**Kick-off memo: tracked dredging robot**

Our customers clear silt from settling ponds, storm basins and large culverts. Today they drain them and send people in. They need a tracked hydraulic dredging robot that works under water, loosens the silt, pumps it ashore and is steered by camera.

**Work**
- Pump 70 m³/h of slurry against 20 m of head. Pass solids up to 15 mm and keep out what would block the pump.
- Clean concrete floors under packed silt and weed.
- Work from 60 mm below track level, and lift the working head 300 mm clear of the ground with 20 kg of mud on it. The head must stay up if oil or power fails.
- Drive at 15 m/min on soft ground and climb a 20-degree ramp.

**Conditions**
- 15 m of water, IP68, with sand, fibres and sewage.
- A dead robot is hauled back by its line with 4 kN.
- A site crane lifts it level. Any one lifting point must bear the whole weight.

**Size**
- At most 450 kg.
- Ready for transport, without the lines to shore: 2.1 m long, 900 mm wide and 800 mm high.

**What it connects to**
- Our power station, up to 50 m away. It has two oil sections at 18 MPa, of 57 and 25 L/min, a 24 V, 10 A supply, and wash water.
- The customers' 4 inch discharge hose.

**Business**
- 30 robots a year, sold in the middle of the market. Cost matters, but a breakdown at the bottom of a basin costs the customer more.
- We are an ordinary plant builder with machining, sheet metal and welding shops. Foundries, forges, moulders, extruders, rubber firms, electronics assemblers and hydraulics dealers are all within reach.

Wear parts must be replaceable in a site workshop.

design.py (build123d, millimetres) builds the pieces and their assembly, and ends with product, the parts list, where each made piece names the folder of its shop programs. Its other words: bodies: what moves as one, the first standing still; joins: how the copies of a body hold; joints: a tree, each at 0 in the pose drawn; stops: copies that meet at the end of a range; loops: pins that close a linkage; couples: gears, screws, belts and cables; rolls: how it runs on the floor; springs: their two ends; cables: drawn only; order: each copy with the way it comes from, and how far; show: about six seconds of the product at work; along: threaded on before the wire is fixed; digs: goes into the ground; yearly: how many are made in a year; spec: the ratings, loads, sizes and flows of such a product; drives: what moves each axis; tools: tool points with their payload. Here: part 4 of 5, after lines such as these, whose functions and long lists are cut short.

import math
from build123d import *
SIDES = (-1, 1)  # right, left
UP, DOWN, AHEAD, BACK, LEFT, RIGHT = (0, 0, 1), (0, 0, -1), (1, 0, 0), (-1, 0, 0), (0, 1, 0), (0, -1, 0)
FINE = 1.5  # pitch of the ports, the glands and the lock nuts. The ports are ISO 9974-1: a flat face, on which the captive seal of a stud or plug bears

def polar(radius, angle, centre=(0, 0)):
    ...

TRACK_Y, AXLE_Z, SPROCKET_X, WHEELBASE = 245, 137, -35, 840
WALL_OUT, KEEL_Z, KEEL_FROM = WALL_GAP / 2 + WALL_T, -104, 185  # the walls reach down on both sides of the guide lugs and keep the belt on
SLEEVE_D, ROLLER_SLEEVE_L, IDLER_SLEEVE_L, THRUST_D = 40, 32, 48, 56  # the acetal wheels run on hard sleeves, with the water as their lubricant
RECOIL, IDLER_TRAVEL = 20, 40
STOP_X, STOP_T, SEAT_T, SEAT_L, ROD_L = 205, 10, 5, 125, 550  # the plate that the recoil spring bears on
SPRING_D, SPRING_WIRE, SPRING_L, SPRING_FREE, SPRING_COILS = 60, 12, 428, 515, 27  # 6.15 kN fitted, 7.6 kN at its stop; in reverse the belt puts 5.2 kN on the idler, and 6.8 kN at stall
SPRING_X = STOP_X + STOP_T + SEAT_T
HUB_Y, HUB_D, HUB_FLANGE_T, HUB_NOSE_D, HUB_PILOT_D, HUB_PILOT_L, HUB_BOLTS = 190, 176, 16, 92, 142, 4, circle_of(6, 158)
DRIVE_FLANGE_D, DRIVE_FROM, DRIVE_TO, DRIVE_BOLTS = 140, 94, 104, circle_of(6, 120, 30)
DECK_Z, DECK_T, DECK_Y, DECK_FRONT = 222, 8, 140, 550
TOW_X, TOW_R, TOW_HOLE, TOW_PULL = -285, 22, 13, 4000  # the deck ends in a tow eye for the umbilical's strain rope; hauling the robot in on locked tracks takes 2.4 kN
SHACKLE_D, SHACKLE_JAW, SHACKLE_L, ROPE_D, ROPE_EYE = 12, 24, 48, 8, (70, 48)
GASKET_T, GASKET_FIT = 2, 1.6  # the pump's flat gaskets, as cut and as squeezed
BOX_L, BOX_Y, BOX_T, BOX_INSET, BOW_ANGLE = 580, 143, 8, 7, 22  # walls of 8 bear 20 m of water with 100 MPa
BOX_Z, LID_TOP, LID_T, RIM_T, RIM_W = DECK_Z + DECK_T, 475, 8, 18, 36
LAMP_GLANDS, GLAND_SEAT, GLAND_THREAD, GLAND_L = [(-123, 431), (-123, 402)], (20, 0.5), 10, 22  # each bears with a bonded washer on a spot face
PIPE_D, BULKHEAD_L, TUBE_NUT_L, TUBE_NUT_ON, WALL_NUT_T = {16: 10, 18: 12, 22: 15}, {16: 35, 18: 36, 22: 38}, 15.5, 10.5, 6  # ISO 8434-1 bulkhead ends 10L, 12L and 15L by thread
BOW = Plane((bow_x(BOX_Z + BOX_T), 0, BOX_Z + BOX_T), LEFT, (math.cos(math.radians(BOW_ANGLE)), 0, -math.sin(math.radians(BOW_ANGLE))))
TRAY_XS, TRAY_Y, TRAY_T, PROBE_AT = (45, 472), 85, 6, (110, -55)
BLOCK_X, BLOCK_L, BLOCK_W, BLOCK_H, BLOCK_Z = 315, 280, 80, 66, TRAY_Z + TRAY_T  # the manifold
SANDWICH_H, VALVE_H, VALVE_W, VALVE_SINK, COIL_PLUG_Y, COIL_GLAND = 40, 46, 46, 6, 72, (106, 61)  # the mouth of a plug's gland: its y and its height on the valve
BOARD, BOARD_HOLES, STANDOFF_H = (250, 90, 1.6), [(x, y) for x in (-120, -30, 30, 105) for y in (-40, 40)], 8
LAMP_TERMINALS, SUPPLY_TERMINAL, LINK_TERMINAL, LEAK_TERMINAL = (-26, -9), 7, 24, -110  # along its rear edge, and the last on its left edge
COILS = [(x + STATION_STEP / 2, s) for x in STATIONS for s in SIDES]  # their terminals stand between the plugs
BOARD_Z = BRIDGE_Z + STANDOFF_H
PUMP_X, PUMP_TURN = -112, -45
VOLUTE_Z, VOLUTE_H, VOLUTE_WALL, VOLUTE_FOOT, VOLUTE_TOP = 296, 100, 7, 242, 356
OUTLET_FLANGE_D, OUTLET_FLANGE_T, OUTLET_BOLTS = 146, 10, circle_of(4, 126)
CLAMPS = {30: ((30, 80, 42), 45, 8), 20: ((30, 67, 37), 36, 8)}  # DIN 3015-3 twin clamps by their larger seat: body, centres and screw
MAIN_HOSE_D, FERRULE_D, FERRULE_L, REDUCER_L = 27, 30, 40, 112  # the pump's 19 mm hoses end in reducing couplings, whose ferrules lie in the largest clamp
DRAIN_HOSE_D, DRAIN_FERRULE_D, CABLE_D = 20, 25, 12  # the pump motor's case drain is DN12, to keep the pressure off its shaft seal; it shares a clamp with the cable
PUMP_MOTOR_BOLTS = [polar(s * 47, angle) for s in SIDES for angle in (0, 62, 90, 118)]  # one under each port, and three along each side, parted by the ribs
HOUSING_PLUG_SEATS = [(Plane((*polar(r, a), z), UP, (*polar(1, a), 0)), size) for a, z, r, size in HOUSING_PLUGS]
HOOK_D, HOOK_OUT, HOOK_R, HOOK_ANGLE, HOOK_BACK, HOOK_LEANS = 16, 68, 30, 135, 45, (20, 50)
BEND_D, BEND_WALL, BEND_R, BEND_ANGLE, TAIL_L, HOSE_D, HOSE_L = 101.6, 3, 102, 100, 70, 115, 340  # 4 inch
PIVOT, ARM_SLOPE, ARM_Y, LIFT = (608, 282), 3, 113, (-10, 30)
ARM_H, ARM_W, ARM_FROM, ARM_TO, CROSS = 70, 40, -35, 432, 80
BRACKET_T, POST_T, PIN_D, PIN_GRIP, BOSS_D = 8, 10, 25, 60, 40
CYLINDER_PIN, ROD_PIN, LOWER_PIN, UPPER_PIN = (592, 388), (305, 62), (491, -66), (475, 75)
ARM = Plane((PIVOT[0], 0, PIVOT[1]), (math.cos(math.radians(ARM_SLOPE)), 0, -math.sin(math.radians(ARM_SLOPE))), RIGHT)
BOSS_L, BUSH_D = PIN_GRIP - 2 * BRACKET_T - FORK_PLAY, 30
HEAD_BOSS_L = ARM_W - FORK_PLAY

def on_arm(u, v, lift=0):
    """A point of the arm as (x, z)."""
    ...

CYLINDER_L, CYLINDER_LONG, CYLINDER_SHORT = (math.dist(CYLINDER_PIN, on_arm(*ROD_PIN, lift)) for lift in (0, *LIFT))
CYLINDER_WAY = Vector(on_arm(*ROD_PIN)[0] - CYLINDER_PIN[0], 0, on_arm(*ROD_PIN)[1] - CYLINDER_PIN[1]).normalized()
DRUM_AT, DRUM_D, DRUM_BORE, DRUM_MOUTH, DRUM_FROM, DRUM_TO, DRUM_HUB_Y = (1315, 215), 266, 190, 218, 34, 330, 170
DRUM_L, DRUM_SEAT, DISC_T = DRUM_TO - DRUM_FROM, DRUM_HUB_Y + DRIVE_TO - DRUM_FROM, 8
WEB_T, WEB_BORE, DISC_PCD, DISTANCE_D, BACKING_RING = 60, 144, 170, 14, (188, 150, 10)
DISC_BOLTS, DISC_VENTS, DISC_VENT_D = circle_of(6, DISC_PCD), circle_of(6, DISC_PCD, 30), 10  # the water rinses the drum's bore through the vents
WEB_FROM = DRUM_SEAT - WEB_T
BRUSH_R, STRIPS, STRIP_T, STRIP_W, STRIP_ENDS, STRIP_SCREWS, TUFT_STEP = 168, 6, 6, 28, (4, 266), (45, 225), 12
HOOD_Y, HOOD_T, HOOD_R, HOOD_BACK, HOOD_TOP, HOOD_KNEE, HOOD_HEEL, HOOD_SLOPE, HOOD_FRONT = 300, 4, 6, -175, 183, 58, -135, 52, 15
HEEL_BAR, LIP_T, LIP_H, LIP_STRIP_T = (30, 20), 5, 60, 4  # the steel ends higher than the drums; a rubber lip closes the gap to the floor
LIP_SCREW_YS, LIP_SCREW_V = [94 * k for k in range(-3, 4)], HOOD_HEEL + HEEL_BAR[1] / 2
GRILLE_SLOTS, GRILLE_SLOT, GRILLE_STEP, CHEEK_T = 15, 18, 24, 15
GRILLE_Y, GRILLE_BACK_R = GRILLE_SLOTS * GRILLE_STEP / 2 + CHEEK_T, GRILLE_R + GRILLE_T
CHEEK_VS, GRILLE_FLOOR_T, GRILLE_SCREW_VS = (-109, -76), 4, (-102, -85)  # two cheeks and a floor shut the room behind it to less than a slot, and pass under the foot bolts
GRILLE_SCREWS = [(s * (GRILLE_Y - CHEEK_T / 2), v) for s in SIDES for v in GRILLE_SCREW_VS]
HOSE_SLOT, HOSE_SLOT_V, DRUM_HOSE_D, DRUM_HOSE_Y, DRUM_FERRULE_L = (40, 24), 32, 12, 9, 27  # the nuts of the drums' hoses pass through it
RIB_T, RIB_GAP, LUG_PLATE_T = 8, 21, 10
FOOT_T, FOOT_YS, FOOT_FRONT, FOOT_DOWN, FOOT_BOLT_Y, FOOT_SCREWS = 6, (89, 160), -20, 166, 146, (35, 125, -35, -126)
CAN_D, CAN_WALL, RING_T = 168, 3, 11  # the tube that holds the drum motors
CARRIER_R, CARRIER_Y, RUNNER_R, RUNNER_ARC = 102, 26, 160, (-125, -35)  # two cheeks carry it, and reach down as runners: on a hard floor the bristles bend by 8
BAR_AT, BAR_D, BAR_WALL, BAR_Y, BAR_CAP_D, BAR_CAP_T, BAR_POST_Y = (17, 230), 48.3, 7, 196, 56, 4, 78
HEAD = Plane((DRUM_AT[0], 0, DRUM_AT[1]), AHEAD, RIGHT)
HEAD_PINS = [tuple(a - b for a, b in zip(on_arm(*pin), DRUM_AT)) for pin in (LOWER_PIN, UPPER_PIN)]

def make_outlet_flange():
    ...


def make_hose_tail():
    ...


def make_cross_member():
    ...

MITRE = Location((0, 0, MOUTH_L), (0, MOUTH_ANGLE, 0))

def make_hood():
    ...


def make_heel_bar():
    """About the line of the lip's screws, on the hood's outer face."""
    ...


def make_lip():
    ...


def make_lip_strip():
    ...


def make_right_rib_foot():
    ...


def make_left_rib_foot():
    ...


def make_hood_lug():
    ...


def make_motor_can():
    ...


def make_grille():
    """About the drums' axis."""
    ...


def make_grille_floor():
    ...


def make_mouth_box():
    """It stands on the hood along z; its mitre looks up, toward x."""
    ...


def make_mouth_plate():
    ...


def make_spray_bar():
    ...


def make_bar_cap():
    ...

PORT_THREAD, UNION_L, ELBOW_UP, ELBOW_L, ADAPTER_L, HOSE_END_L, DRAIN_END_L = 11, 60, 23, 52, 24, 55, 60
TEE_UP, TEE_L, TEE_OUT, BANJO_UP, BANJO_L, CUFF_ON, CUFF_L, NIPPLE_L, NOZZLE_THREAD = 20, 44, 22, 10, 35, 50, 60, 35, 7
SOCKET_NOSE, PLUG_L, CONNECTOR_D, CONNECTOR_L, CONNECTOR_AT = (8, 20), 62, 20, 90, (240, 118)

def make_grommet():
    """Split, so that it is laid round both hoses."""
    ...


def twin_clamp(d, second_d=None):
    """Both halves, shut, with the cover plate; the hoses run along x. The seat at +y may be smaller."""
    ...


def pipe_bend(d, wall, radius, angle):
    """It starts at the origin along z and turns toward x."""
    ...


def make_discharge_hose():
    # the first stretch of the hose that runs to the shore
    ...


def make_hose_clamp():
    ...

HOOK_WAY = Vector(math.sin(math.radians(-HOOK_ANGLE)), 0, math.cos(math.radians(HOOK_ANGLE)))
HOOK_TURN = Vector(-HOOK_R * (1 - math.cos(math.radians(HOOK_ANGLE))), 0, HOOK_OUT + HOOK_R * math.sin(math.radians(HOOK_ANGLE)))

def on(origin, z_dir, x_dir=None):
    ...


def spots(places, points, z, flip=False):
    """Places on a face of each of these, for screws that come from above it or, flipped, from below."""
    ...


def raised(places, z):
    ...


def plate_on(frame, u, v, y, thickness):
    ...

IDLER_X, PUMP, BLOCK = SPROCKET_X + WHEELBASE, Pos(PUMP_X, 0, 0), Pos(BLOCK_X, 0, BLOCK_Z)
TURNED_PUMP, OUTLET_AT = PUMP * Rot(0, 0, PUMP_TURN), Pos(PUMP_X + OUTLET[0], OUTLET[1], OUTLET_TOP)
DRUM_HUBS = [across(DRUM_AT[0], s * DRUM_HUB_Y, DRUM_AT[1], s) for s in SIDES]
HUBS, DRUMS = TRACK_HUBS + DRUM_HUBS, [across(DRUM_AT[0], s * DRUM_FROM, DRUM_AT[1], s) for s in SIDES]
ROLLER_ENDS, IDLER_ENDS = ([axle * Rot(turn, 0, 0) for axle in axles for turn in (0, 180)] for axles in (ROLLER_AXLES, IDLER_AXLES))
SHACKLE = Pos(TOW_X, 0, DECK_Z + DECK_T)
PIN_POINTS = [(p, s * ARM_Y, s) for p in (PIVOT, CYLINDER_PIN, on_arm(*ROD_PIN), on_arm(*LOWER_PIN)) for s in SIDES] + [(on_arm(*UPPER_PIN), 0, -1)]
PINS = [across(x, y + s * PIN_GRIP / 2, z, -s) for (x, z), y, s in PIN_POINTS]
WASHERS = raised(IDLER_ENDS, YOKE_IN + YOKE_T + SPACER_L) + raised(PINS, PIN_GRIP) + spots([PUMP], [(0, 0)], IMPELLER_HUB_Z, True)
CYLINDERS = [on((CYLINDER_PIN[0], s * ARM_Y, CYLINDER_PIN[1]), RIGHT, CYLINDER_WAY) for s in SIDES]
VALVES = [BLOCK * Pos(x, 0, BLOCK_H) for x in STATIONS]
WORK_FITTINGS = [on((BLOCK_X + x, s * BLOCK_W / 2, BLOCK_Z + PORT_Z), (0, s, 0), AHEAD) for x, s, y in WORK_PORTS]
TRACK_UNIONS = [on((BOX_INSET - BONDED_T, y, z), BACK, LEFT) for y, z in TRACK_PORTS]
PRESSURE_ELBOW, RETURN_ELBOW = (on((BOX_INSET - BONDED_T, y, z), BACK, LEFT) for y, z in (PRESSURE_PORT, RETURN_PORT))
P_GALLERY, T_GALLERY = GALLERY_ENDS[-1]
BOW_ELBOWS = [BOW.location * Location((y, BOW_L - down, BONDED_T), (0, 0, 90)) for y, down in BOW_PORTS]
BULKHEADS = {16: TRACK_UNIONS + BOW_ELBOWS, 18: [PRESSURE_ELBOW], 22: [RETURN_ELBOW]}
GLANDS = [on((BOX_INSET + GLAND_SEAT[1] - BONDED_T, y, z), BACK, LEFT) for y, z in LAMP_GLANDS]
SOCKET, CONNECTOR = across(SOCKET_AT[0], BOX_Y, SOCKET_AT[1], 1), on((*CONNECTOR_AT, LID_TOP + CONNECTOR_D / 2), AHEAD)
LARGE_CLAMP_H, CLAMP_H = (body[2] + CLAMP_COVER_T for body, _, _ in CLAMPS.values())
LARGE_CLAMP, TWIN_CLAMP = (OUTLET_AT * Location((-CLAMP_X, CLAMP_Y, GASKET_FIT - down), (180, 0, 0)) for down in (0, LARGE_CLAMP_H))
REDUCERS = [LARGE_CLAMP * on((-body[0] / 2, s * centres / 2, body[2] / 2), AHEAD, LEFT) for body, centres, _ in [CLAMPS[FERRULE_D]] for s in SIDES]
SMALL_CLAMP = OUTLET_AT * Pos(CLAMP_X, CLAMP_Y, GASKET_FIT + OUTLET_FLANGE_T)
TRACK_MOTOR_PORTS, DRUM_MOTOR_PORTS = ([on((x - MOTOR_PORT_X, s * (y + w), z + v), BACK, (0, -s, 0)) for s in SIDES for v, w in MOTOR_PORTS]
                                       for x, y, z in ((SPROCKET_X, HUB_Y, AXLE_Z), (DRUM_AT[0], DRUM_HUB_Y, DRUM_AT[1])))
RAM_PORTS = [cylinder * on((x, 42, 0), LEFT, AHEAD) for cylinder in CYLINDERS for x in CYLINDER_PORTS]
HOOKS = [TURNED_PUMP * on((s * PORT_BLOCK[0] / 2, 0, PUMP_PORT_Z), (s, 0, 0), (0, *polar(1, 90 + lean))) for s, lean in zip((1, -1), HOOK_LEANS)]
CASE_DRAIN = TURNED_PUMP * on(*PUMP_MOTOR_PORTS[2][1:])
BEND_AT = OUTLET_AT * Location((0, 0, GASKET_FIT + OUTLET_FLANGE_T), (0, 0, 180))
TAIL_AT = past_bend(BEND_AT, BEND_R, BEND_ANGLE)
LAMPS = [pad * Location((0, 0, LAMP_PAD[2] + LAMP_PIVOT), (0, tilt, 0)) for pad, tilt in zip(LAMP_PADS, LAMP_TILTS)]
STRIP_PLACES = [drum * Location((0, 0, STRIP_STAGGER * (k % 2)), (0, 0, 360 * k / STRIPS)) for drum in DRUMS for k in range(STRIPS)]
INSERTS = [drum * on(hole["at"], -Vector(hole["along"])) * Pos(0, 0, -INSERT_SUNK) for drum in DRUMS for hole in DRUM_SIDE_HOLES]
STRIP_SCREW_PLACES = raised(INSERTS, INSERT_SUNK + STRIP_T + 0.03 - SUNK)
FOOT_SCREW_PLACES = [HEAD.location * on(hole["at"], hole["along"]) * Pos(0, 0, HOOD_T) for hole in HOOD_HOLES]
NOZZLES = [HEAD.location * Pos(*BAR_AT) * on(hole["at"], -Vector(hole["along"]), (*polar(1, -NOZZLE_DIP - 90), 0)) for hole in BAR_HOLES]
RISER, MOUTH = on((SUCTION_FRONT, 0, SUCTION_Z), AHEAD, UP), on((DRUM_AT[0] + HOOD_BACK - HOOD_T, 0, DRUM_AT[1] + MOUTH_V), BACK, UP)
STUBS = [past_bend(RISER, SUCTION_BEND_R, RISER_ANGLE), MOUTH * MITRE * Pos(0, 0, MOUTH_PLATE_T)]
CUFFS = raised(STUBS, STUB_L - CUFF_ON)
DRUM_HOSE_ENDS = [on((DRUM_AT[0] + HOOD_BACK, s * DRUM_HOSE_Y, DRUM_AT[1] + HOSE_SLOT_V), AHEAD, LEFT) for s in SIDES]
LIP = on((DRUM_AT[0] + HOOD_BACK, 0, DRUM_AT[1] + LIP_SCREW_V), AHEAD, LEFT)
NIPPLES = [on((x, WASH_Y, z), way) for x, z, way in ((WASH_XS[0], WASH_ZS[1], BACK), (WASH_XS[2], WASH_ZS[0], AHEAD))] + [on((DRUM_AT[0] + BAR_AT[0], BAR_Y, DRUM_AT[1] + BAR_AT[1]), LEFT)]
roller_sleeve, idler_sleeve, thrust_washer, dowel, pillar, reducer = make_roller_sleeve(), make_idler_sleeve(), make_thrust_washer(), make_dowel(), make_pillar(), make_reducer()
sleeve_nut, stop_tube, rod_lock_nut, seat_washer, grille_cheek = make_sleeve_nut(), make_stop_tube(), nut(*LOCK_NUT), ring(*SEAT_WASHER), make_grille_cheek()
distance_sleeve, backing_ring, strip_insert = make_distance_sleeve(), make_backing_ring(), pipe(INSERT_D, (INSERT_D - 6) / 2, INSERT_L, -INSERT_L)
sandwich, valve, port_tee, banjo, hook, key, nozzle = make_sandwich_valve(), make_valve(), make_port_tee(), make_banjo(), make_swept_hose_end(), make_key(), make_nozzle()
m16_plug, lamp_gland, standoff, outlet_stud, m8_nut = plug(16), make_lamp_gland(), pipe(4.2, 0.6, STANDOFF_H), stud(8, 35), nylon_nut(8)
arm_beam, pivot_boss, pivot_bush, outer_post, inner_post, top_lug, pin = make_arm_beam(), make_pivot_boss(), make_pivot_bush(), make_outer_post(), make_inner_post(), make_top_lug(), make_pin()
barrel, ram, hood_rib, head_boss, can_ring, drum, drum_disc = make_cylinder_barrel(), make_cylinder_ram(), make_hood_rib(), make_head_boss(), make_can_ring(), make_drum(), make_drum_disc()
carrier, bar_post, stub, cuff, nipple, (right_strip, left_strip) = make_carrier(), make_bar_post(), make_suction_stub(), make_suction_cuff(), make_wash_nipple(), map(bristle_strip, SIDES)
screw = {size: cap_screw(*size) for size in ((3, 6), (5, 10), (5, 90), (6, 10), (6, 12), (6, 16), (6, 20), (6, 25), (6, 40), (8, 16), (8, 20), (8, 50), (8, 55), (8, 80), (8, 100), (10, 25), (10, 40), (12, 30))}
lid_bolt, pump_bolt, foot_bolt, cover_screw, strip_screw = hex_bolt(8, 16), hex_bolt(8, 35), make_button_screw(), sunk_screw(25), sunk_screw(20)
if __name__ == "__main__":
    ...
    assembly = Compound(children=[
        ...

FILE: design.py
        OUTLET_AT * Pos(0, 0, GASKET_FIT) * make_outlet_flange(),  # Outlet flange-1
        *[place * outlet_stud for place in spots([OUTLET_AT], OUTLET_BOLTS, 22)],  # Outlet stud
        *[place * m8_nut for place in spots([OUTLET_AT], OUTLET_BOLTS, GASKET_FIT + OUTLET_FLANGE_T)],  # Outlet nut
        BEND_AT * pipe_bend(BEND_D, BEND_WALL, BEND_R, BEND_ANGLE),  # Discharge bend-1
        TAIL_AT * make_hose_tail(),  # Hose tail-1
        TAIL_AT * Pos(0, 0, 6) * make_discharge_hose(),  # Discharge hose-1
        TAIL_AT * Pos(0, 0, 14) * make_hose_clamp(),  # Hose clamp-1
        LARGE_CLAMP * twin_clamp(FERRULE_D),  # Large twin clamp-1
        *[place * reducer for place in REDUCERS],  # Reducing coupling
        TWIN_CLAMP * twin_clamp(20),  # Twin clamp-1
        TWIN_CLAMP * Pos(0, 0, CLAMP_H) * screw[8, 100],  # Clamp screw-1
        SMALL_CLAMP * twin_clamp(DRAIN_HOSE_D, CABLE_D),  # Small twin clamp-1
        SMALL_CLAMP * Pos(0, 0, CLAMP_H) * screw[8, 50],  # Small clamp screw-1

        *[plate_on(ARM, 0, 0, s * ARM_Y, 0) * arm_beam for s in SIDES],  # Arm beam
        *[plate_on(ARM, 0, 0, s * ARM_Y, BOSS_L) * pivot_boss for s in SIDES],  # Pivot boss
        *[plate_on(ARM, 0, 0, s * ARM_Y, BOSS_L) * pivot_bush for s in SIDES],  # Pivot bush
        *[plate_on(ARM, 0, 0, s * (ARM_Y + (ARM_W + POST_T) / 2), POST_T) * outer_post for s in SIDES],  # Outer post
        *[plate_on(ARM, 0, 0, s * (ARM_Y - (ARM_W + POST_T) / 2), POST_T) * inner_post for s in SIDES],  # Inner post
        plate_on(ARM, ARM_TO - CROSS / 2, (ARM_H + CROSS) / 2, 0, 0) * make_cross_member(),  # Cross member-1

        *[plate_on(ARM, *UPPER_PIN, s * (ARM_W + POST_T) / 2, POST_T) * top_lug for s in SIDES],  # Top lug
        *[place * pin for place in PINS],  # Pin
        *[place * barrel for place in CYLINDERS],  # Cylinder barrel
        *[place * Pos(CYLINDER_L, 0, 0) * ram for place in CYLINDERS],  # Cylinder ram

        HEAD.location * make_hood(),  # Hood-1
        HEAD.location * Pos(HOOD_BACK - HOOD_T, LIP_SCREW_V) * make_heel_bar(),  # Heel bar-1
        LIP * make_lip(),  # Lip-1
        LIP * Pos(0, 0, LIP_T) * make_lip_strip(),  # Lip strip-1
        *[LIP * Pos(y, 0, LIP_T + LIP_STRIP_T) * screw[6, 25] for y in LIP_SCREW_YS],  # Lip screw
        HEAD.location * make_right_rib_foot(),  # Right rib foot-1
        HEAD.location * make_left_rib_foot(),  # Left rib foot-1
        *[place * foot_bolt for place in FOOT_SCREW_PLACES],  # Foot bolt
        *[place * m8_nut for place in spots(FOOT_SCREW_PLACES, [(0, 0)], -HOOD_T - FOOT_T, True)],  # Foot nut
        on((DRUM_AT[0] + HOOD_BACK, 0, DRUM_AT[1] + HOSE_SLOT_V), BACK, LEFT) * make_grommet(),  # Grommet-1
        *[plate_on(HEAD, 0, 0, s * ARM_Y + k * (RIB_GAP + RIB_T) / 2, RIB_T) * hood_rib for s in SIDES for k in SIDES],  # Hood rib
        plate_on(HEAD, 0, 0, 0, LUG_PLATE_T) * make_hood_lug(),  # Hood lug-1
        *[plate_on(HEAD, *HEAD_PINS[y == 0], y, HEAD_BOSS_L) * head_boss for y in (-ARM_Y, ARM_Y, 0)],  # Head boss
        *[plate_on(HEAD, 0, 0, s * CARRIER_Y, RIB_T) * carrier for s in SIDES],  # Carrier
        HEAD.location * make_motor_can(),  # Motor can-1
        *[place * can_ring for place in raised(DRUM_HUBS, HUB_PILOT_L - RING_T)],  # Can ring
        HEAD.location * make_grille(),  # Grille-1
        *[plate_on(HEAD, 0, 0, s * (GRILLE_Y - CHEEK_T / 2), CHEEK_T) * grille_cheek for s in SIDES],  # Grille cheek
        Pos(DRUM_AT[0] + HOOD_BACK, 0, DRUM_AT[1] + CHEEK_VS[0] - GRILLE_FLOOR_T) * make_grille_floor(),  # Grille floor-1
        *[on((DRUM_AT[0] + HOOD_BACK - HOOD_T, y, DRUM_AT[1] + v), BACK) * screw[6, 16] for y, v in GRILLE_SCREWS],  # Grille screw
        MOUTH * make_mouth_box(),  # Mouth box-1
        MOUTH * MITRE * make_mouth_plate(),  # Mouth plate-1
        *[plate_on(HEAD, 0, 0, s * BAR_POST_Y, LUG_PLATE_T) * bar_post for s in SIDES],  # Bar post
        plate_on(HEAD, *BAR_AT, 0, 0) * make_spray_bar(),  # Spray bar-1
        plate_on(HEAD, *BAR_AT, -BAR_Y - BAR_CAP_T / 2, BAR_CAP_T) * make_bar_cap(),  # Bar cap-1
        *[place * nozzle for place in NOZZLES],  # Nozzle
        *[place * drum for place in DRUMS],  # Drum
        *[place * drum_disc for place in raised(DRUMS, DRUM_SEAT)],  # Drum disc
        *[place * distance_sleeve for place in spots(DRUMS, DISC_BOLTS, WEB_FROM)],  # Distance sleeve
        *[place * backing_ring for place in raised(DRUMS, WEB_FROM - BACKING_RING[2])],  # Backing ring
        *[place * screw[8, 80] for place in spots(DRUMS, DISC_BOLTS, DRUM_SEAT + DISC_T)],  # Disc screw
        *[place * screw[8, 16] for place in spots(DRUMS, DRIVE_BOLTS, DRUM_SEAT + DISC_T)],  # Drum screw
        *[place * right_strip for place in STRIP_PLACES[:STRIPS]],  # Right bristle strip
        *[place * left_strip for place in STRIP_PLACES[STRIPS:]],  # Left bristle strip
        *[place * strip_insert for place in INSERTS],  # Strip insert
        *[place * strip_screw for place in STRIP_SCREW_PLACES],  # Strip screw
    ])


# ---- Hoses, pipes and cables
def mouth(place, z, x=0, way=UP):
    """A point of a fitting, and the way that a line leaves it."""
    point = (place * Pos(x, 0, z)).position
    return point, (place * Pos(x, 0, z) * Pos(*way)).position - point


def line(d, start, lead, corners, trail, end, bodies="frame", finish="black rubber", radius=400):
    """A line that leaves one mouth straight for lead, rounds the corners as widely as it can up to radius, and runs straight into the other mouth for trail."""
    points = [start[0], *([start[0] + start[1] * lead] if lead else []), *map(Vector, corners), *([end[0] + end[1] * trail] if trail else []), end[0]]
    bodies = [bodies] * len(points) if isinstance(bodies, str) else bodies
    ways = [(b - a).normalized() for a, b in zip(points, points[1:])]
    tans = [0, *(math.tan(math.radians(a.get_angle(b)) / 2) + 1e-9 for a, b in zip(ways, ways[1:])), 0]
    widest = [(q - p).length / (a + b + 1e-9) for p, q, a, b in zip(points, points[1:], tans, tans[1:])]
    through = [(bodies[0], points[0], ways[0])]
    for k, (point, a, b) in enumerate(zip(points[1:], ways, ways[1:]), 1):
        if tans[k] < 1e-6:
            continue
        r = min(radius, widest[k - 1], widest[k])
        arc = [(point - a * r * tans[k], a), (point + (b - a).normalized() * r * (math.hypot(1, tans[k]) - 1), (a + b).normalized()), (point + b * r * tans[k], b)]
        through += [(bodies[k], p, way) for p, way in arc if min((p - through[-1][1]).length, (p - points[-1]).length) > d / 4]
    through.append((bodies[-1], points[-1], ways[-1]))
    return {"d": d, "finish": finish, "through": [[body, [round(v, 2) for v in p], [round(v, 4) for v in way]] for body, p, way in through]}


def inside(fitting, size=16):
    return mouth(fitting, -BULKHEAD_L[size], way=DOWN)


def elbow_mouth(elbow):
    return mouth(elbow, ELBOW_UP, ELBOW_L, AHEAD)


def terminal(x, y, way):
    return Vector(BLOCK_X + x, y, BOARD_Z + BOARD[2] + 4), Vector(way)


def seat(clamp, s, way):
    """Where a line goes into one of a 20 mm twin clamp's seats, from the front or from behind."""
    (width, _, height), centres, _ = CLAMPS[20]
    return mouth(clamp * Pos(0, s * centres / 2), height / 2, way * width / 2, (way, 0, 0))


def spliced(first, second):
    shared = first["through"][-1] == second["through"][0]
    return first | {"through": first["through"] + second["through"][shared:]}


def tie(place, radius):
    """A white cable tie round the z of a place."""
    turns = [mouth(place * Rot(0, 0, angle), 0, radius, LEFT) for angle in range(0, 360, 70)]
    return {"d": 3, "finish": "white plastic", "through": [["frame", [round(v, 2) for v in p], [round(v, 4) for v in way]] for p, way in turns]}


# The oil hoses are compact wire-braid hose SAE 100R17 for 21 MPa. None is laid tighter than R75 (DN6, 12 across), R90 (DN10 and DN12, 16 and 20 across) or R125 (DN19, 27 across)
# The lines of the umbilical are tied together and run on for 50 m to the power station; they end here
SHORE, EASY_BEND = on((-640, 150, 304), (1, 0.25, 0.02), (-0.25, 1, 0)), 100


def umbilical():
    """The supply of the valves, the pump's three lines and the cable go through the clamps, clear of the track; the wash hose and the strain rope run straight aft."""
    hooks = [mouth(place, (tip := HOOK_TURN + HOOK_WAY * HOOK_BACK).Z, tip.X, HOOK_WAY) for place in HOOKS]
    lines = [  # diameter, from, lead, corners, trail, clamp, its seat, and the place in the bundle
        (20, elbow_mouth(PRESSURE_ELBOW), 98, [], 13, TWIN_CLAMP, 1, (-10, -12.5)),
        (20, elbow_mouth(RETURN_ELBOW), 82, [], 129, TWIN_CLAMP, -1, (10, -12.5)),
        (DRAIN_HOSE_D, mouth(CASE_DRAIN, DRAIN_END_L), 107, [(-34, 180, 545)], 55, SMALL_CLAMP, -1, (-4, 32.5)),
        (CABLE_D, mouth(SOCKET, PLUG_L), 55, [], 30, SMALL_CLAMP, 1, (12, 30.5)),
    ]
    return [*[spliced(line(d, start, lead, corners, trail, seat(clamp, s, 1), radius=EASY_BEND),
                      line(d, seat(clamp, s, -1), 30 if clamp is TWIN_CLAMP else 85, [], 310 if clamp is TWIN_CLAMP else 295, mouth(SHORE * Pos(*place), 0)))
              for d, start, lead, corners, trail, clamp, s, place in lines],
            line(20, hooks[0], 52, [(-16, 33, 471), (-3, 217, 496)], 70, mouth(REDUCERS[1], REDUCER_L), radius=EASY_BEND),
            line(20, hooks[1], 81, [(28, 298, 423)], 53, mouth(REDUCERS[0], REDUCER_L), radius=EASY_BEND),
            *[line(MAIN_HOSE_D, mouth(place, 0, way=DOWN), 40, [], 295, mouth(SHORE * Pos(-s * MAIN_HOSE_D / 2, 11), 0)) for place, s in zip(REDUCERS, SIDES)],
            line(38, mouth(NIPPLES[0], NIPPLE_L), 150, [], 80, mouth(SHORE * Pos(0, -40), 0)), *strain_rope(), tie(SHORE * Pos(0, 9, 260), 35.5)]


def strain_rope():
    # A stainless wire rope, breaking load 36 kN, with a thimble eye in the shackle. From 2 m aft the lines are seized to it every metre, and ahead of that they have 0.4 m of slack:
    #   the rope takes all drag, snags and hauling, and the clamps only guide the lines
    crown = SHACKLE * Pos((ROPE_D - SHACKLE_D) / 2 - SHACKLE_L, 0, -SHACKLE_JAW / 2)
    throat = [mouth(crown * Pos(0, s * ROPE_D / 2), 0, -ROPE_EYE[0], BACK) for s in SIDES]
    eye = line(ROPE_D, throat[0], 0, [(crown * Pos(0, s * ROPE_EYE[1] / 2)).position for s in SIDES], 0, throat[1], "shackle", "stainless steel")
    ferrule = line(2.5 * ROPE_D, mouth(crown, 0, -ROPE_EYE[0]), 0, [], 0, mouth(crown, 0, -ROPE_EYE[0] - 3 * ROPE_D), "shackle", "stainless steel")
    return [eye, ferrule, line(ROPE_D, throat[1], 50, [], 50, mouth(SHORE * Pos(-20, -27), 0), ["shackle"] * 2 + ["frame"] * 2, "stainless steel")]


def hoses():
    """The other hoses outside the box."""
    unions, motors = [mouth(p, UNION_L) for p in TRACK_UNIONS], [mouth(p, HOSE_END_L) for p in TRACK_MOTOR_PORTS]
    to_head = [(66, [(763, -41, 492), (956, -38, 291)], 32), (122, [(717, 45, 496), (961, 14, 290)], 32)]
    return [
        line(16, unions[0], 30, [(-292, -140, unions[0][0].Z), (-292, -152, motors[0][0].Z)], 0, motors[0]),
        line(16, unions[1], 30, [(-272, -140, unions[1][0].Z), (-272, -152, motors[1][0].Z)], 0, motors[1]),
        line(16, unions[2], 85, [(-225, 312, 463), (-265, 293, 292)], 107, motors[2], radius=EASY_BEND),
        line(16, unions[3], 86, [(-213, 293, 529), (-277, 186, 313)], 89, motors[3], radius=EASY_BEND),
        *[line(12, elbow_mouth(BOW_ELBOWS[bow]), lead, corners, trail, mouth(RAM_PORTS[port], HOSE_END_L), ["frame"] * (2 + len(corners)) + [f"{NAMES[port // 2]} barrel"] * 2)
          for bow, port, lead, corners, trail in ((0, 0, 121, [], 70), (1, 2, 100, [], 84), (2, 1, 116, [(690, -88, 560)], 105), (3, 3, 104, [], 110))],
        *[tie(on((695 + x, -78 - x / 2, 552), (1, -0.5, 0)), 14.5) for x in (0, 4)],
        *[line(DRUM_HOSE_D, elbow_mouth(elbow), *route, mouth(place, 0, way=DOWN), ["frame"] * 3 + ["arm"] * 3, radius=80) for elbow, route, place in zip(BOW_ELBOWS[4:], to_head, DRUM_HOSE_ENDS)],
        line(50, mouth(NIPPLES[1], NIPPLE_L), 48, [(840, 66, 139), (880, 33, 469), (1020, 350, 410)], 250, mouth(NIPPLES[2], NIPPLE_L), ["frame"] * 3 + ["arm"] * 4, "white plastic"),
        # A corrugated rubber suction hose on a steel helix, 445 long. Its ends are 377 to 434 apart over the lift, so it only bends, and its arch lies between the arm's beams
        line(88, mouth(CUFFS[0], CUFF_L), 140, [(889, -24, 275)], 44, mouth(CUFFS[1], CUFF_L), ["frame"] * 2 + ["arm"] * 3, "grey plastic"),
    ]


def pipes():
    ports, steel = [mouth(p, ADAPTER_L) for p in WORK_FITTINGS], dict(finish="stainless steel", radius=32)
    to_tracks = [(32, [(132, -96, 334)], 44, 1), (32, [(157, 95, 332), (143, 0, 398)], 46, 0), (48, [(155, -112, 317), (115, -18, 341)], 44, 3), (48, [(152, 112, 317)], 60, 2)]
    return [
        line(PIPE_D[18], mouth(P_GALLERY, ADAPTER_L), 32, [], 32, inside(PRESSURE_ELBOW, 18), finish="stainless steel", radius=40),
        line(PIPE_D[22], mouth(T_GALLERY, ADAPTER_L), 50, [], 50, inside(RETURN_ELBOW, 22), finish="stainless steel", radius=46),
        *[line(10, port, lead, corners, trail, inside(TRACK_UNIONS[wall]), **steel) for port, (lead, corners, trail, wall) in zip(ports, to_tracks)],
        *[line(10, ports[4 + k], 56, [(467, s * 121, ports[4][0].Z)], 40, inside(BOW_ELBOWS[4 + k]), **steel) for k, s in enumerate(SIDES)],
        *[line(10, mouth(WORK_FITTINGS[6 + k], TEE_L), 33, [(469, s * 113, 348)], 38, inside(BOW_ELBOWS[3 * k]), **steel) for k, s in enumerate(SIDES)],
        *[line(10, mouth(WORK_FITTINGS[6 + k], TEE_UP, TEE_OUT, AHEAD), 38, [], 40, inside(BOW_ELBOWS[1 + k]), **steel) for k in range(2)],
    ]


def drum_pipes():
    # No hose lies in the head: each feed ends just inside the grommet, in a ferrule with a 10 x 1.5 steel tail bent to R32, and a steel pipe links the two motors
    # The drum motors face away from each other: the oil enters one at its A port and the other at its B port, so that both drums turn the same way
    banjos, steel = [mouth(p, BANJO_UP, BANJO_L, AHEAD) for p in DRUM_MOTOR_PORTS], dict(bodies="arm", finish="stainless steel", radius=32)
    return [
        *[line(DRUM_HOSE_D + 3, mouth(place, 2), 0, [], 0, mouth(place, DRUM_FERRULE_L), **steel) for place in DRUM_HOSE_ENDS],
        *[line(10, mouth(place, DRUM_FERRULE_L), 20, [(end[0].X, place.position.Y, end[0].Z)], 0, end, **steel) for place, end in zip(DRUM_HOSE_ENDS, banjos[1:3])],
        line(10, banjos[0], 66, [], 66, banjos[3], **steel),
    ]


def wires():
    """To the lamps, the coils and the leak probe, and from the umbilical's socket to the board."""
    lid, rear = LID_TOP + 3, -BOARD[0] / 2
    coil_glands = [mouth(place * Pos(0, s * COIL_GLAND[0]), SANDWICH_H + COIL_GLAND[1], way=(0, s, 0)) for place in VALVES for s in SIDES]
    return [
        line(6, mouth(LAMPS[0], -38, way=DOWN), 30, [(450, 5, lid), (365, 25, lid)], 30, mouth(CONNECTOR, CONNECTOR_L)),
        line(6, mouth(CONNECTOR, 0, way=DOWN), 63, [(340, -10, lid), (242, -25, lid), (134, 75, lid), (15, 44, lid + 8), (-23, -30, lid + 8)], 25, mouth(GLANDS[0], GLAND_L), radius=60),
        line(6, mouth(LAMPS[1], -38, way=DOWN), 30, [(-62, -118, 455)], 72, mouth(GLANDS[1], GLAND_L), finish="white rubber", radius=40),
        *[line(6, mouth(GLANDS[k], -GLAND_THREAD, way=DOWN), 58, [(125, -118, 438 - 12 * k)], 24, terminal(rear, y, BACK)) for k, y in enumerate(LAMP_TERMINALS)],
        line(6, mouth(SOCKET, -BOX_T - 2, way=DOWN), 18, [(123, 112, 401)], 24, terminal(rear, (SUPPLY_TERMINAL + LINK_TERMINAL) / 2, BACK)),
        line(4, mouth(Pos(*PROBE_AT, BLOCK_Z), 18), 68, [(180, 63, 402)], 15, terminal(LEAK_TERMINAL, BOARD[1] / 2, LEFT)),
        *[line(4.5, plug_gland, 18, [], COIL_GLAND[0] + 18 - BOARD[1] / 2, terminal(x, s * BOARD[1] / 2, (0, s, 0))) for plug_gland, (x, s) in zip(coil_glands, COILS)],
    ]


# ---- The product
NAMES = ("right", "left")
STEEL, YELLOW, NYLON = "stainless steel 304", "#f2c51d paint", "white plastic"


def made(names, material=STEEL, finish="stainless steel"):
    return {name: {"folder": name.lower().replace(" ", "_"), "material": material, "finish": finish} for name in names.split(", ")}


def bought(names, what, **more):
    return {name: {"bought": what, **more} for name in names.split(", ")}


def rings(name, what, inner, outer):
    return {f"{name} {which}": {"bought": what, "material": "bearing steel 100Cr6", "finish": "steel", "grams": grams} for which, grams in (("inner", inner), ("outer", outer))}


def thread(d, start, end, male=True, pitch=FINE):
    return {"male": male, "d": d, "pitch": pitch, "from": [*start], "to": [*end]}


def fitting(name, what, size, length, grams, pitch=FINE):
    return bought(name, what, material=STEEL, finish="stainless steel", grams=grams, threads=[thread(size, (0, 0, 0), (0, 0, -length), pitch=pitch)])


def copies(name, count=1, lot=0, skip=0):
    """The copies of a piece that make up one lot of count, after the first skip."""
    return [f"{name}-{skip + lot * count + k + 1}" for k in range(count)]


def one(name, k=0):
    return f"{name}-{k + 1}"


def joined(how, *chain):
    return [[a, b, how] for a, b in zip(chain, chain[1:])]


def put(names, way=None, travel=100, **more):
    step = {"put": [names] if isinstance(names, str) else names, **more}
    return {**step, "from": [round(v, 4) for v in way], "travel": travel} if way else step


def along(names, place, travel=100, sign=1):
    """Put on along the z of a place."""
    return put(names, mouth(place, 0)[1] * sign, travel)


def group(name, *steps):
    return {"group": name, "steps": [*steps]}


def bearing(name, k):
    return [one(name + " inner", k), one(name + " outer", k)]


def end_stop(k):
    """The washer and screw on the end of an axle or pin."""
    return [along(one("End washer", k), WASHERS[k], 40), along(one("End screw", k), WASHERS[k], 40)]


def axle_steps(k):
    # the holder is pressed on with retaining compound, which also seals its seat
    return [put(one("Hub axle", k)), along(one("Seal holder", k), HUBS[k], 100, -1)]


def hub_steps(k, axle):
    # the lock nut sets the bearings without play; the hub takes 50 cm3 of gear oil, measured, before its plug goes in, and the rest stays air
    hub = HUBS[k]
    return [along(bearing("Hub bearing", k), hub, 80, -1), along([one("Hub seal", k), one("Hub seal rotor", k)], hub, 30), along(axle, hub, 100), along(one("Hub lock nut", k), hub, 40, -1),
            along(one("Clamp ring", k), hub, 40, -1), along(one("Hub O-ring", k), hub, 20, -1), along([one("Orbital motor", k), one("Orbital motor shaft", k)], hub, 90, -1),
            along(copies("Motor bolt", 2, k), hub, 160, -1), along(one("Hub plug", k), hub, 30)]


def roller_steps(n):
    return [along(name, ROLLER_ENDS[n], 50) for name in (one("Roller sleeve", n), one("Roller", n), one("Thrust washer", n), one("End screw", len(WASHERS) + n))]


def track_steps(k):
    out, back = (0, SIDES[k], 0), (0, -SIDES[k], 0)
    rollers, idler_ends = range(6 * k, 6 * k + 6), (2 * k, 2 * k + 1)
    return [
        group(f"{NAMES[k]} sprocket", *axle_steps(k), put(one("Sprocket", k), back), put(copies("Sprocket screw", 6, k), back, 100)),
        group(f"{NAMES[k]} rear seat", put(one("Spring seat", 2 + k)), put(one("Stop tube", k), AHEAD, 20)),
        group(f"{NAMES[k]} idler wheel", put(one("Idler", k)), put(one("Idler sleeve", k), out, 60)),
        group(f"{NAMES[k]} idler", put(one("Yoke back", k)), *[put(one("Yoke leg", n), (0, SIDES[n % 2], 0), 30) for n in idler_ends], put(f"@{NAMES[k]} idler wheel", AHEAD, 160),
              put(one("Idler axle", k), out), *[step for n in idler_ends for step in (along(one("Spacer", n), IDLER_ENDS[n], 30), *end_stop(n))], put(one("Tension rod", k), BACK, 40),
              *[put(one(name, n), BACK, ROD_L + 20) for name, n in (("Rod lock nut", 2 * k), ("Tension nut", k), ("Seat washer", k), ("Spring seat", k), ("Recoil spring", k))],
              put(f"@{NAMES[k]} rear seat", BACK, ROD_L + 20)),
        group(f"{NAMES[k]} track", put(one("Inner wall", k)), put(one("Spring stop", k), out), put(one("Frame top", k), UP), put(one("Outer wall", k), out, 40), put(copies("Dowel", 2, k), back, 30),
              # The idler goes in with its spring free; the sleeve nut catches the rod and draws the idler into its slots
              put(f"@{NAMES[k]} idler", AHEAD, 780), put(one("Sleeve nut", k), BACK, 130), put(one("Rod lock nut", 2 * k + 1), BACK, 40),
              put(one("Hub housing", k), back), put(copies("Hub screw", 6, k), back, 50), *hub_steps(k, f"@{NAMES[k]} sprocket"), put(copies("Hose end", 2, k), BACK, 60),
              put(copies("Roller axle", 3, k), out, 140), *[step for n in rollers for step in roller_steps(n)],
              put(one("Track belt", k), in_place="wound")),  # it is endless: hooked on the sprocket, it is lifted over the idler while the sleeve nut draws this right back
        put(f"@{NAMES[k]} track", out, 320), put(copies("Beam screw", 8, k), back, 25),
    ]


def pump_steps():
    return [
        group("rotor", put("Pump shaft-1"), *[put(bearing("Thrust bearing", k), DOWN, 150) for k in range(2)], put("Pump lock nut-1", DOWN, 120), put("Bearing sleeve-1", UP, 110),
              put(bearing("Top bearing", 0), UP, 60), put("Key-2", AHEAD, 40)),
        group("seal plate", put("Seal plate-1"), put("Plate O-ring-1", DOWN, 30), put(["Mechanical seal-1", "Mechanical seal sleeve-1"], UP, 60)),
        group("suction cover", put("Suction cover-1"), put("Cover O-ring-1", UP, 30), put("Wear liner-1", UP, 20), put(copies("Liner screw seal", 3), DOWN, 20),
              put(copies("Liner screw", 3), DOWN, 50)),
        group("motor housing", put("Motor housing-1"), put("Housing O-ring-1", DOWN, 20),
              *[along(name, TURNED_PUMP * seat.location, 30) for name, (seat, _) in zip(("Oil plug-1", "Filler plug-1"), HOUSING_PLUG_SEATS)]),
        group("discharge bend", put("Outlet flange-1"), put("Discharge bend-1", UP, 30), along("Hose tail-1", TAIL_AT, 30)),
        group("pump", put("Neck-1"), put("Drain plug-1", LEFT, 20), put("Neck O-ring-1", DOWN, 20), put("@rotor", UP, 220), put("@seal plate", DOWN), put("Key-1", AHEAD), put("Volute-1", DOWN, 130),
              put(copies("Neck bolt", 6), UP, 180), put("Impeller-1", DOWN), put("End washer-14", DOWN, 70), put("End screw-14", DOWN, 70), put("@suction cover", DOWN, 50),
              put(copies("Cover screw", 3), DOWN, 40), put("Coupling-1", UP, 50), put("@motor housing", UP, 80), put(copies("Housing screw", 4), UP, 150),
              put("Motor O-ring-1", UP, 20), put(["Pump motor-1", "Pump motor shaft-1"], UP, 110), put(copies("Pump motor screw", len(PUMP_MOTOR_BOLTS)), UP, 90), put(copies("Outlet stud", 4), UP, 30), put("Outlet gasket-1", UP, 30),
              put("@discharge bend", UP, 50), *[put(one("Outlet nut", k), path=[[0, 0, 11], [*polar(40, 90 * k), 0], [0, 0, 20]]) for k in range(4)]),
        put("@pump", UP, 60), put(copies("Pump bolt", 6), DOWN, 60),  # oil goes in at the filler until it stands at the level plug
    ]


def pipe_steps():
    return [
        *[along(one("Swept hose end", k), place, 60) for k, place in enumerate(HOOKS)], along("Drain hose end-1", CASE_DRAIN, 40),
        group("pipes", put("Suction pipe-1"), put("Pipe hanger-1", AHEAD, 230), put("Wash pipe-1", BACK, 90), put("Suction bend-1", BACK, 30), put("Inlet flange-1", UP, 20),
              put("Riser bend-1", AHEAD, 30), along("Suction stub-1", STUBS[0], 30), put("Wash nipple-1", BACK, 20), put("Wash nipple-2", AHEAD, 20), put("Pipe tab-1", RIGHT, 20), put("Inlet gasket-1", UP, 20)),
        put("@pipes", DOWN), put(copies("Inlet screw", 4), DOWN, 160), put(copies("Hanger screw", 3), DOWN, 160), along("Suction cuff-1", STUBS[0], 80),
    ]


def nut_steps(name, off):
    """The nuts on the inner ends of the wall fittings come down into the box, and go on along their fitting."""
    nuts = zip([*copies(name, len(BULKHEADS[16])), f"Large {name.lower()}-1", f"Return {name.lower()}-1"], [*BULKHEADS[16], PRESSURE_ELBOW, RETURN_ELBOW])
    return [put(copy, path=[[round(v, 2) for v in inside(place)[1] * off], [0, -0.2 * place.position.Y, 0], [0, 0, 150]]) for copy, place in nuts]


def box_steps():
    bow = BOW.location
    return [
        group("box", put("Box shell-1"), put(copies("Floor rail", 2), UP, 230), put("Rear wall-1", BACK, 20), put("Bow plate-1", AHEAD, 110),
              *[put(one("Lug pad", k), (0, s, 0), 30) for k, s in enumerate(SIDES)], put("Rim-1", UP, 20),  # the pads are welded all round before the rim goes on
              *[put(copies(name, 2), AHEAD, 60) for name in ("Inner bracket", "Arm bracket")], *[put(one("Lifting lug", k), (0, s, 0), 30) for k, s in enumerate(SIDES)], put("Side plate-1", RIGHT, 30),
              put(copies("Bulkhead seal", 4) + copies("Gland seal", 2) + ["Large bulkhead seal-1", "Return bulkhead seal-1"], BACK, 20), along(copies("Bulkhead seal", 6, skip=4), bow, 60),
              put(copies("Bulkhead union", 4) + ["Large bulkhead elbow-1", "Return bulkhead elbow-1"], BACK, 50), along(copies("Bulkhead elbow", 4), bow, 70),
              along(copies("Bulkhead elbow", 2, skip=4), bow, 80), *nut_steps("Bulkhead nut", 36), put(copies("Lamp gland", 2) + ["Box relief valve-1", "Box plug-1"], BACK, 30),
              put("Umbilical socket-1", LEFT, 30)),
        put("@box", UP, 260), put(copies("Box bolt", 4), DOWN, 140),
        group("manifold", put("Manifold-1"), put("Valve tray-1", DOWN, 20), put(copies("Manifold screw", 3), DOWN, 30), put("Leak probe-1", UP, 40),
              *[along(name, place, 70) for name, place in zip(copies("Port adapter", 6) + copies("Port tee", 2), WORK_FITTINGS)], put(["Supply adapter-1", "Return adapter-1"], BACK, 30),
              put(copies("Gallery plug", 2), AHEAD, 30)),
        put("@manifold", UP, 260), put(copies("Tray screw", 4), UP, 220),
        *nut_steps("Tube nut", 25),  # the steel pipes are made up and tested now, while the manifold's top is bare and a spanner reaches every nut
        put(copies("Counterbalance valve", 2) + copies("Cross-port relief valve", 2), UP, 150), put(copies("Proportional valve", 4), UP, 110), put(copies("Valve screw", 16), UP, 150), put(copies("Pillar", 4), UP, 150),
        group("electronics", put("Electronics tray-1"), put(copies("Standoff", 8), DOWN, 20), put("Driver board-1", UP, 20), put(copies("Board screw", 8), UP, 20)),
        put("@electronics", UP, 60), put(copies("Electronics tray screw", 4), UP, 60), put("Lid seal-1", UP, 20),
        group("lid", put("Lid-1"), put(copies("Lamp pad", 2), UP, 20), put(copies("Lamp leg", 4), UP, 20), put(copies("Leg screw", 8), UP), put(copies("Lamp", 2), UP),
              *[put([one("Lamp screw", k), one("Lamp screw", 2 + k)], (0, s, 0), 40) for k, s in enumerate(SIDES)]),
        put("@lid", UP, 25), put(copies("Lid bolt", 16), UP, 30),
        put(copies("Lid bolt", 2, skip=16), path=[[0, 0, 30], [60, 0, 0]]),  # these two go in from ahead, under the front camera
        put("Lamp connector-1", UP, 30),
    ]


def pin_steps(k):
    washer, screw = end_stop(len(IDLER_ENDS) + k)
    point, _, s = PIN_POINTS[k]
    return [along(one("Pin", k), PINS[k], 70, -1), put(washer["put"], AHEAD, 40) if point == CYLINDER_PIN else washer,
            put(screw["put"], path=[[0, -20 * s, 0], [0, 0, 50]]) if point == on_arm(*LOWER_PIN) else screw]


def arm_steps():
    return [
        *[group(f"{NAMES[k]} beam", put(one("Arm beam", k)), put(one("Pivot boss", k), (0, s, 0), 50), put(one("Inner post", k), (0, -s, 0), 20)) for k, s in enumerate(SIDES)],
        group("arm", put("Cross member-1"), put(copies("Top lug", 2), AHEAD, 20), *[put(f"@{name} beam", DOWN) for name in NAMES],
              *[put(one(name, k), (0, s, 0), 50) for name in ("Outer post", "Pivot bush") for k, s in enumerate(SIDES)]),
        put("@arm", AHEAD, 120), *pin_steps(0), *pin_steps(1),
        *[step for k in range(2) for step in (put([one("Cylinder barrel", k), one("Cylinder ram", k)], (0.3, 0, 1), 130), *pin_steps(2 + k), *pin_steps(4 + k),
                                              along(copies("Hose end", 2, k, 4), RAM_PORTS[2 * k], 40))],
    ]

def head_steps():
    slope = (*polar(1, HOOD_SLOPE + 90),)
    drum_groups = [step for k, s in enumerate(SIDES) for step in (
        group(f"{NAMES[k]} drum axle", *axle_steps(2 + k)),
        group(f"{NAMES[k]} drum hub", put(one("Hub housing", 2 + k)), *hub_steps(2 + k, f"@{NAMES[k]} drum axle"), put(copies("Banjo", 2, k), BACK, 60)),
        group(f"{NAMES[k]} drum", put(one("Drum", k)), put(one("Backing ring", k), (0, -s, 0), 200), put(copies("Distance sleeve", 6, k), (0, s, 0), 130),
              put(one("Drum disc", k), (0, s, 0), 60), put(copies("Disc screw", 6, k), (0, s, 0), 140),
              *[along(copies("Strip insert", 2, STRIPS * k + n), INSERTS[2 * (STRIPS * k + n)], 30) for n in range(STRIPS)],
              *[along(one(f"{NAMES[k].title()} bristle strip", n), STRIP_PLACES[STRIPS * k + n] * Rot(0, 0, s * 180 / STRIPS) * Rot(0, 90, 0), 60) for n in range(STRIPS)],
              *[along(copies("Strip screw", 2, STRIPS * k + n), STRIP_SCREW_PLACES[2 * (STRIPS * k + n)], 60) for n in range(STRIPS)]),
        group(f"{NAMES[k]} rib", put(one("Head boss", k)), *[put(one("Hood rib", 2 * k + n), (0, way, 0), 20) for n, way in enumerate(SIDES)], put(f"{NAMES[k].title()} rib foot-1", AHEAD, 30)))]
    return [
        *drum_groups,
        group("can", put("Motor can-1"), *[put(one(name, k), (0, s, 0), 160) for name in ("Carrier", "Can ring") for k, s in enumerate(SIDES)]),
        group("top lug", put("Hood lug-1"), put("Head boss-3", LEFT, 40)),
        group("spray bar", put("Spray bar-1"), put("Bar cap-1", RIGHT, 20), put("Wash nipple-3", LEFT, 20), put(copies("Bar post", 2), (-1, 0, -1), 30)),
        group("mouth", put("Mouth box-1"), along("Mouth plate-1", STUBS[1], 30), along("Suction stub-2", STUBS[1], 30)),
        group("grille", put("Grille floor-1"), put(copies("Grille cheek", 2), UP, 20), put("Grille-1", AHEAD, 30)),
        group("head", put("Hood-1"), put("@mouth", BACK, 20), put("Heel bar-1", BACK, 20), put("@can", (1, 0, -0.2), 200),
              put("@top lug", (slope[0], 0, slope[1]), 30), put("@spray bar", UP, 30), *[put(f"@{name} rib", (-1, 0, 0.5), 60) for name in NAMES],
              *[put(one("Foot bolt", k), path=[[*(mouth(place, 0)[1] * 40)], [0, math.copysign(200, place.position.Y), 0]]) for k, place in enumerate(FOOT_SCREW_PLACES)],
              *[along(copies("Foot nut", 2, k), place, 25, -1) for k, place in enumerate(FOOT_SCREW_PLACES[::2])], put("Lip-1", DOWN, 40), put("Lip strip-1", DOWN, 80), put(copies("Lip screw", 7), AHEAD, 40),
              put("Grommet-1", BACK, 20), along(copies("Nozzle", 5), NOZZLES[0], 30),
              # The link pipe and the hoses' tails are laid in the can first, and are screwed to the banjos through its windows once both hubs are in
              *[step for k, s in enumerate(SIDES) for step in (put(f"@{NAMES[k]} drum hub", (0, s, 0), 250), put(copies("Hub screw", 6, 2 + k), (0, s, 0), 130))],
              *[step for k, s in enumerate(SIDES) for step in (put(f"@{NAMES[k]} drum", (0, s, 0), 320), put(copies("Drum screw", 6, k), (0, s, 0), 70))],
              put("@grille", RIGHT, DRUM_TO + GRILLE_Y + 10), put(copies("Grille screw", len(GRILLE_SCREWS)), BACK, 30)),
        put("@head", AHEAD, 150), *pin_steps(6), *pin_steps(7), *pin_steps(8), along("Suction cuff-2", STUBS[1], 70),
    ]


def hub_fixed(k):
    return [*(one(name, k) for name in ("Hub housing", "Hub seal", "Hub bearing outer", "Clamp ring", "Hub O-ring", "Orbital motor")), *copies("Hub screw", 6, k), *copies("Motor bolt", 2, k)]


def hub_turning(k):
    return [one(name, k) for name in ("Hub axle", "Seal holder", "Hub seal rotor", "Hub bearing inner", "Hub lock nut", "Hub plug", "Orbital motor shaft")]


def hinge(name, base, moves, at, axis=LEFT, **more):
    return {"name": name, "type": "hinge", "on": base, "moves": moves, "at": [*at], "axis": [*axis], **more}


ARM_COPIES = {"Arm beam": 2, "Pivot boss": 2, "Pivot bush": 2, "Outer post": 2, "Inner post": 2, "Cross member": 1, "Top lug": 2, "Hood": 1, "Right rib foot": 1, "Left rib foot": 1, "Foot bolt": 10,
              "Foot nut": 10, "Grommet": 1, "Hood rib": 4, "Hood lug": 1, "Head boss": 3, "Carrier": 2, "Motor can": 1, "Can ring": 2, "Heel bar": 1, "Lip": 1, "Lip strip": 1, "Lip screw": 7,
              "Grille": 1, "Grille cheek": 2, "Grille floor": 1, "Grille screw": 4, "Mouth box": 1, "Mouth plate": 1, "Bar post": 2, "Spray bar": 1, "Bar cap": 1, "Nozzle": 5, "Banjo": 4}
bodies = {
    "frame": ["Deck-1"],
    "arm": [copy for name, count in ARM_COPIES.items() for copy in copies(name, count)] + hub_fixed(2) + hub_fixed(3) + copies("Pin", 5, skip=4) + copies("End washer", 5, skip=8)
           + copies("End screw", 5, skip=8) + ["Suction stub-2", "Suction cuff-2", "Wash nipple-3"],
    "impeller": ["Impeller-1", "Pump shaft-1", *copies("Key", 2), *copies("Thrust bearing inner", 2), "Top bearing inner-1", "Pump lock nut-1", "Coupling-1", "Pump motor shaft-1",
                 "Mechanical seal sleeve-1", "End washer-14", "End screw-14"],
    "shackle": ["Shackle-1", "Shackle pin-1"],
    **{f"roller {n + 1}": [one("Roller", n)] for n in range(len(ROLLER_ENDS))},
}
joints = [hinge("lift", "frame", "arm", (PIVOT[0], 0, PIVOT[1]), RIGHT, range=[*LIFT]), hinge("impeller", "frame", "impeller", (PUMP_X, 0, VOLUTE_Z), DOWN),
          hinge("shackle", "frame", "shackle", (TOW_X, 0, DECK_Z + DECK_T / 2), UP, slack=True),
          *[hinge(f"roller {n + 1}", "frame", f"roller {n + 1}", (place * Pos(0, 0, WALL_OUT + ROLLER_SLEEVE_L / 2)).position) for n, place in enumerate(ROLLER_ENDS)]]
joins = [
    # TIG welds of the frame, the box, the arm and the head
    *[["Deck-1", beam, "weld"] for beam in copies("Cross beam", 2)], *[[one("Cross beam", k % 2), one("Beam plate", k), "weld"] for k in range(4)],
    *joined("weld", "Inlet flange-1", "Suction bend-1", "Suction pipe-1", "Pipe hanger-1", "Wash pipe-1", "Wash nipple-1"), *joined("weld", "Pipe tab-1", "Wash pipe-1", "Wash nipple-2"),
    *joined("weld", "Suction pipe-1", "Riser bend-1", "Suction stub-1"), *joined("weld", "Hood-1", "Mouth box-1", "Mouth plate-1", "Suction stub-2"),
    *[[one("Spring seat", 2 + k), one("Stop tube", k), "weld"] for k in range(2)],
    ["Grille-1", "Grille floor-1", "weld"], *[weld for cheek in copies("Grille cheek", 2) for weld in joined("weld", "Grille-1", cheek, "Grille floor-1")],  # stitched, so that it stays straight
    *[["Box shell-1", name, "weld"] for name in ("Rear wall-1", "Bow plate-1", "Rim-1", "Side plate-1", *copies("Floor rail", 2), *copies("Lug pad", 2), *copies("Arm bracket", 2))],
    *joined("weld", "Rear wall-1", "Rim-1", "Bow plate-1"), *[["Bow plate-1", name, "weld"] for name in copies("Inner bracket", 2)],
    *[["Lid-1", name, "weld"] for name in copies("Lamp pad", 2)],
    *joined("weld", "Outlet flange-1", "Discharge bend-1", "Hose tail-1"),
    *[["Cross member-1", name, "weld"] for piece in ("Arm beam", "Outer post", "Top lug") for name in copies(piece, 2)],
    *[["Hood-1", name, "weld"] for name in ("Hood lug-1", "Heel bar-1", *copies("Carrier", 2), *copies("Bar post", 2))], ["Hood lug-1", "Head boss-3", "weld"],
    *[["Motor can-1", name, "weld"] for name in copies("Carrier", 2) + copies("Can ring", 2)], *[["Spray bar-1", name, "weld"] for name in ("Bar cap-1", "Wash nipple-3", *copies("Bar post", 2))],
    *joined("clamp", "Hose tail-1", "Discharge hose-1", "Hose clamp-1"), *[[one("Suction stub", k), one("Suction cuff", k), "clamp"] for k in range(2)],
    *[["Large twin clamp-1", name, "clamp"] for name in copies("Reducing coupling", 2)], ["Lid-1", "Lamp connector-1", "rests"],
    *[["Electronics tray-1", name, "press"] for name in copies("Standoff", 8)],
    *[["Pump shaft-1", name, "press"] for name in (*copies("Thrust bearing inner", 2), "Top bearing inner-1")],
    *[[one(a, k), one(b, k), "press"] for k in range(4) for a, b in (("Hub axle", "Hub bearing inner"), ("Hub axle", "Seal holder"), ("Hub housing", "Hub seal"), ("Seal holder", "Hub seal rotor"))],
    *[[one("Inner wall", k // 2), one("Dowel", k), "press"] for k in range(4)],
]
loops, stops, springs, couples, drives = [], [], [], [], []
for k, (side, s) in enumerate(zip(NAMES, SIDES)):
    y = s * TRACK_Y
    bodies |= {
        f"{side} sprocket": [*hub_turning(k), one("Sprocket", k), *copies("Sprocket screw", 6, k)],
        f"{side} yoke": [*(one(name, k) for name in ("Yoke back", "Idler axle", "Idler sleeve", "Tension rod", "Spring seat", "Seat washer", "Tension nut", "Sleeve nut")),
                         *(copy for name in ("Rod lock nut", "Yoke leg", "Spacer", "End washer", "End screw") for copy in copies(name, 2, k))],
        f"{side} idler": [one("Idler", k)],
        f"{side} drum": [*hub_turning(2 + k), one("Drum", k), one("Drum disc", k), one("Backing ring", k), *copies("Distance sleeve", 6, k), *copies("Disc screw", 6, k), *copies("Drum screw", 6, k),
                         *copies("Strip insert", 2 * STRIPS, k), *copies("Strip screw", 2 * STRIPS, k), *copies(f"{side.title()} bristle strip", STRIPS)],
        f"{side} barrel": [one("Cylinder barrel", k), *copies("Hose end", 2, k, 4)],
        f"{side} ram": [one("Cylinder ram", k)],
    }
    joints += [
        hinge(f"{side} track", "frame", f"{side} sprocket", (SPROCKET_X, y, AXLE_Z)),
        {"name": f"{side} recoil", "type": "slide", "on": "frame", "moves": f"{side} yoke", "at": [IDLER_X, y, AXLE_Z], "axis": [*AHEAD], "range": [-RECOIL, 0]},
        hinge(f"{side} idler", f"{side} yoke", f"{side} idler", (IDLER_X, y, AXLE_Z)),
        hinge(f"{side} drum", "arm", f"{side} drum", (DRUM_AT[0], s * DRUM_HUB_Y, DRUM_AT[1])),
        hinge(f"{side} barrel", "frame", f"{side} barrel", CYLINDERS[k].position, RIGHT),
        {"name": f"{side} ram", "type": "slide", "on": f"{side} barrel", "moves": f"{side} ram", "at": [*CYLINDERS[k].position], "axis": [*CYLINDER_WAY],
         "range": [CYLINDER_SHORT - CYLINDER_L, CYLINDER_LONG - CYLINDER_L]},
    ]
    loops += [{"between": [f"{side} ram", "arm"], "at": [*(CYLINDERS[k] * Pos(CYLINDER_L, 0, 0)).position], "axis": [*RIGHT]}]
    stops += [{"joint": f"{side} recoil", "at": 0, "between": [one("Sleeve nut", k), one("Spring stop", k)]},
              {"joint": f"{side} recoil", "at": -RECOIL, "between": [one("Spring seat", k), one("Stop tube", k)]}]
    springs += [{"copy": one("Recoil spring", k), "from": ["frame", [SPROCKET_X + SPRING_X, y, AXLE_Z]], "to": [f"{side} yoke", [SPROCKET_X + SPRING_X + SPRING_L, y, AXLE_Z]]}]
    couples += [{"follows": joint, "drive": f"{side} track", "between": [wheel, one("Sprocket", k)], "belt": one("Track belt", k)}
                for joint, wheel in [(f"{side} idler", one("Idler", k)), *((f"roller {n + 1}", one("Roller", n)) for n in range(6 * k, 6 * k + 6))]]
    # 160 cm3 a turn gives 300 Nm at 13 MPa and 390 Nm at 17.5 MPa. 24 rpm on the sprocket is 17 m/min; the drums run in series at 60 rpm, each with half the pressure, and one that jams gets it all
    # The tracks have no brake: their counterbalance valves stop them, but the motors leak and creep, so on a bank the robot is parked with its head on the ground
    drives += [{"joint": f"{side} track", "by": [one("Orbital motor", k), one("Orbital motor shaft", k)], "rated": 300, "peak": 390, "speed": 144},
               {"joint": f"{side} drum", "by": [one("Orbital motor", 2 + k), one("Orbital motor shaft", 2 + k)], "rated": 150, "peak": 390, "speed": 360}]
    joins += [*[[one(wall, k), one(name, k), "weld"] for wall in ("Inner wall", "Outer wall") for name in ("Frame top", "Spring stop")], *[[one("Yoke back", k), leg, "weld"] for leg in copies("Yoke leg", 2, k)],
              *[[one("Arm beam", k), one(name, k), "weld"] for name in ("Pivot boss", "Inner post", "Outer post")], [one("Pivot boss", k), one("Pivot bush", k), "press"],
              *[weld for rib in copies("Hood rib", 2, k) for weld in joined("weld", f"{side.title()} rib foot-1", rib, one("Head boss", k))], [one("Lug pad", k), one("Lifting lug", k), "weld"]]
# The pump's motor, 20 cm3 a turn, has its own two lines, with no valve on board. Their 100 m of 19 mm bore lose 1.2 MPa of the station's 18, and the couplings and the short 12 mm hoses
# on board 0.3; it needs 14.7 for 42 Nm at 2700 rpm on 57 L/min.
# These 12 kW raise 80 m3/h of slurry by 25 m
drives += [{"joint": "lift", "by": ["Cylinder barrel-1", "Cylinder ram-1"], "rated": 1500, "peak": 2400, "speed": 10, "brake": True},
           {"joint": "impeller", "by": ["Pump motor-1", "Pump motor shaft-1"], "rated": 42, "peak": 50, "speed": 16200}]

IRON, SHAFT_STEEL, DARK = dict(material="cast iron"), dict(material="alloy steel 42CrMo4", finish="steel"), "dark grey paint"
CYLINDER = "hydraulic cylinder 40/25, stroke 72.5, 21 MPa, eyes with bronze bushes, counterbalance valve for the rod side in its port block"
ORBITAL = "orbital hydraulic motor 160 cm3, 17.5 MPa, SAE A, high-pressure shaft seal"
PUMP_MOTOR = "plug-in hydraulic motor 20 cm3, 21 MPa, 3000 rpm, with case drain and anti-cavitation valve"
UMBILICAL = "underwater bulkhead connector M16x1.5 with O-ring and locking plug, 8 poles, 24 V 10 A"
product = {
    "name": "Tracked hydraulic dredging robot",
    "yearly": 30,
    "pieces": {
        **made("Deck, Cross beam, Beam plate, Inlet flange, Suction pipe, Wash pipe, Pipe hanger, Inner wall, Outer wall, Frame top, Spring stop, Sprocket, Roller axle, Spacer, End washer"),
        **made("Idler axle, Yoke leg, Yoke back, Spring seat, Hub housing, Clamp ring, Box shell, Rear wall, Bow plate, Rim, Floor rail, Lug pad, Lifting lug, Side plate"),
        **made("Arm bracket, Lid, Lamp pad, Lamp leg, Pump shaft, Bearing sleeve, Coupling, Motor housing, Outlet flange, Hose tail, Arm beam, Pivot boss, Outer post, Inner post"),
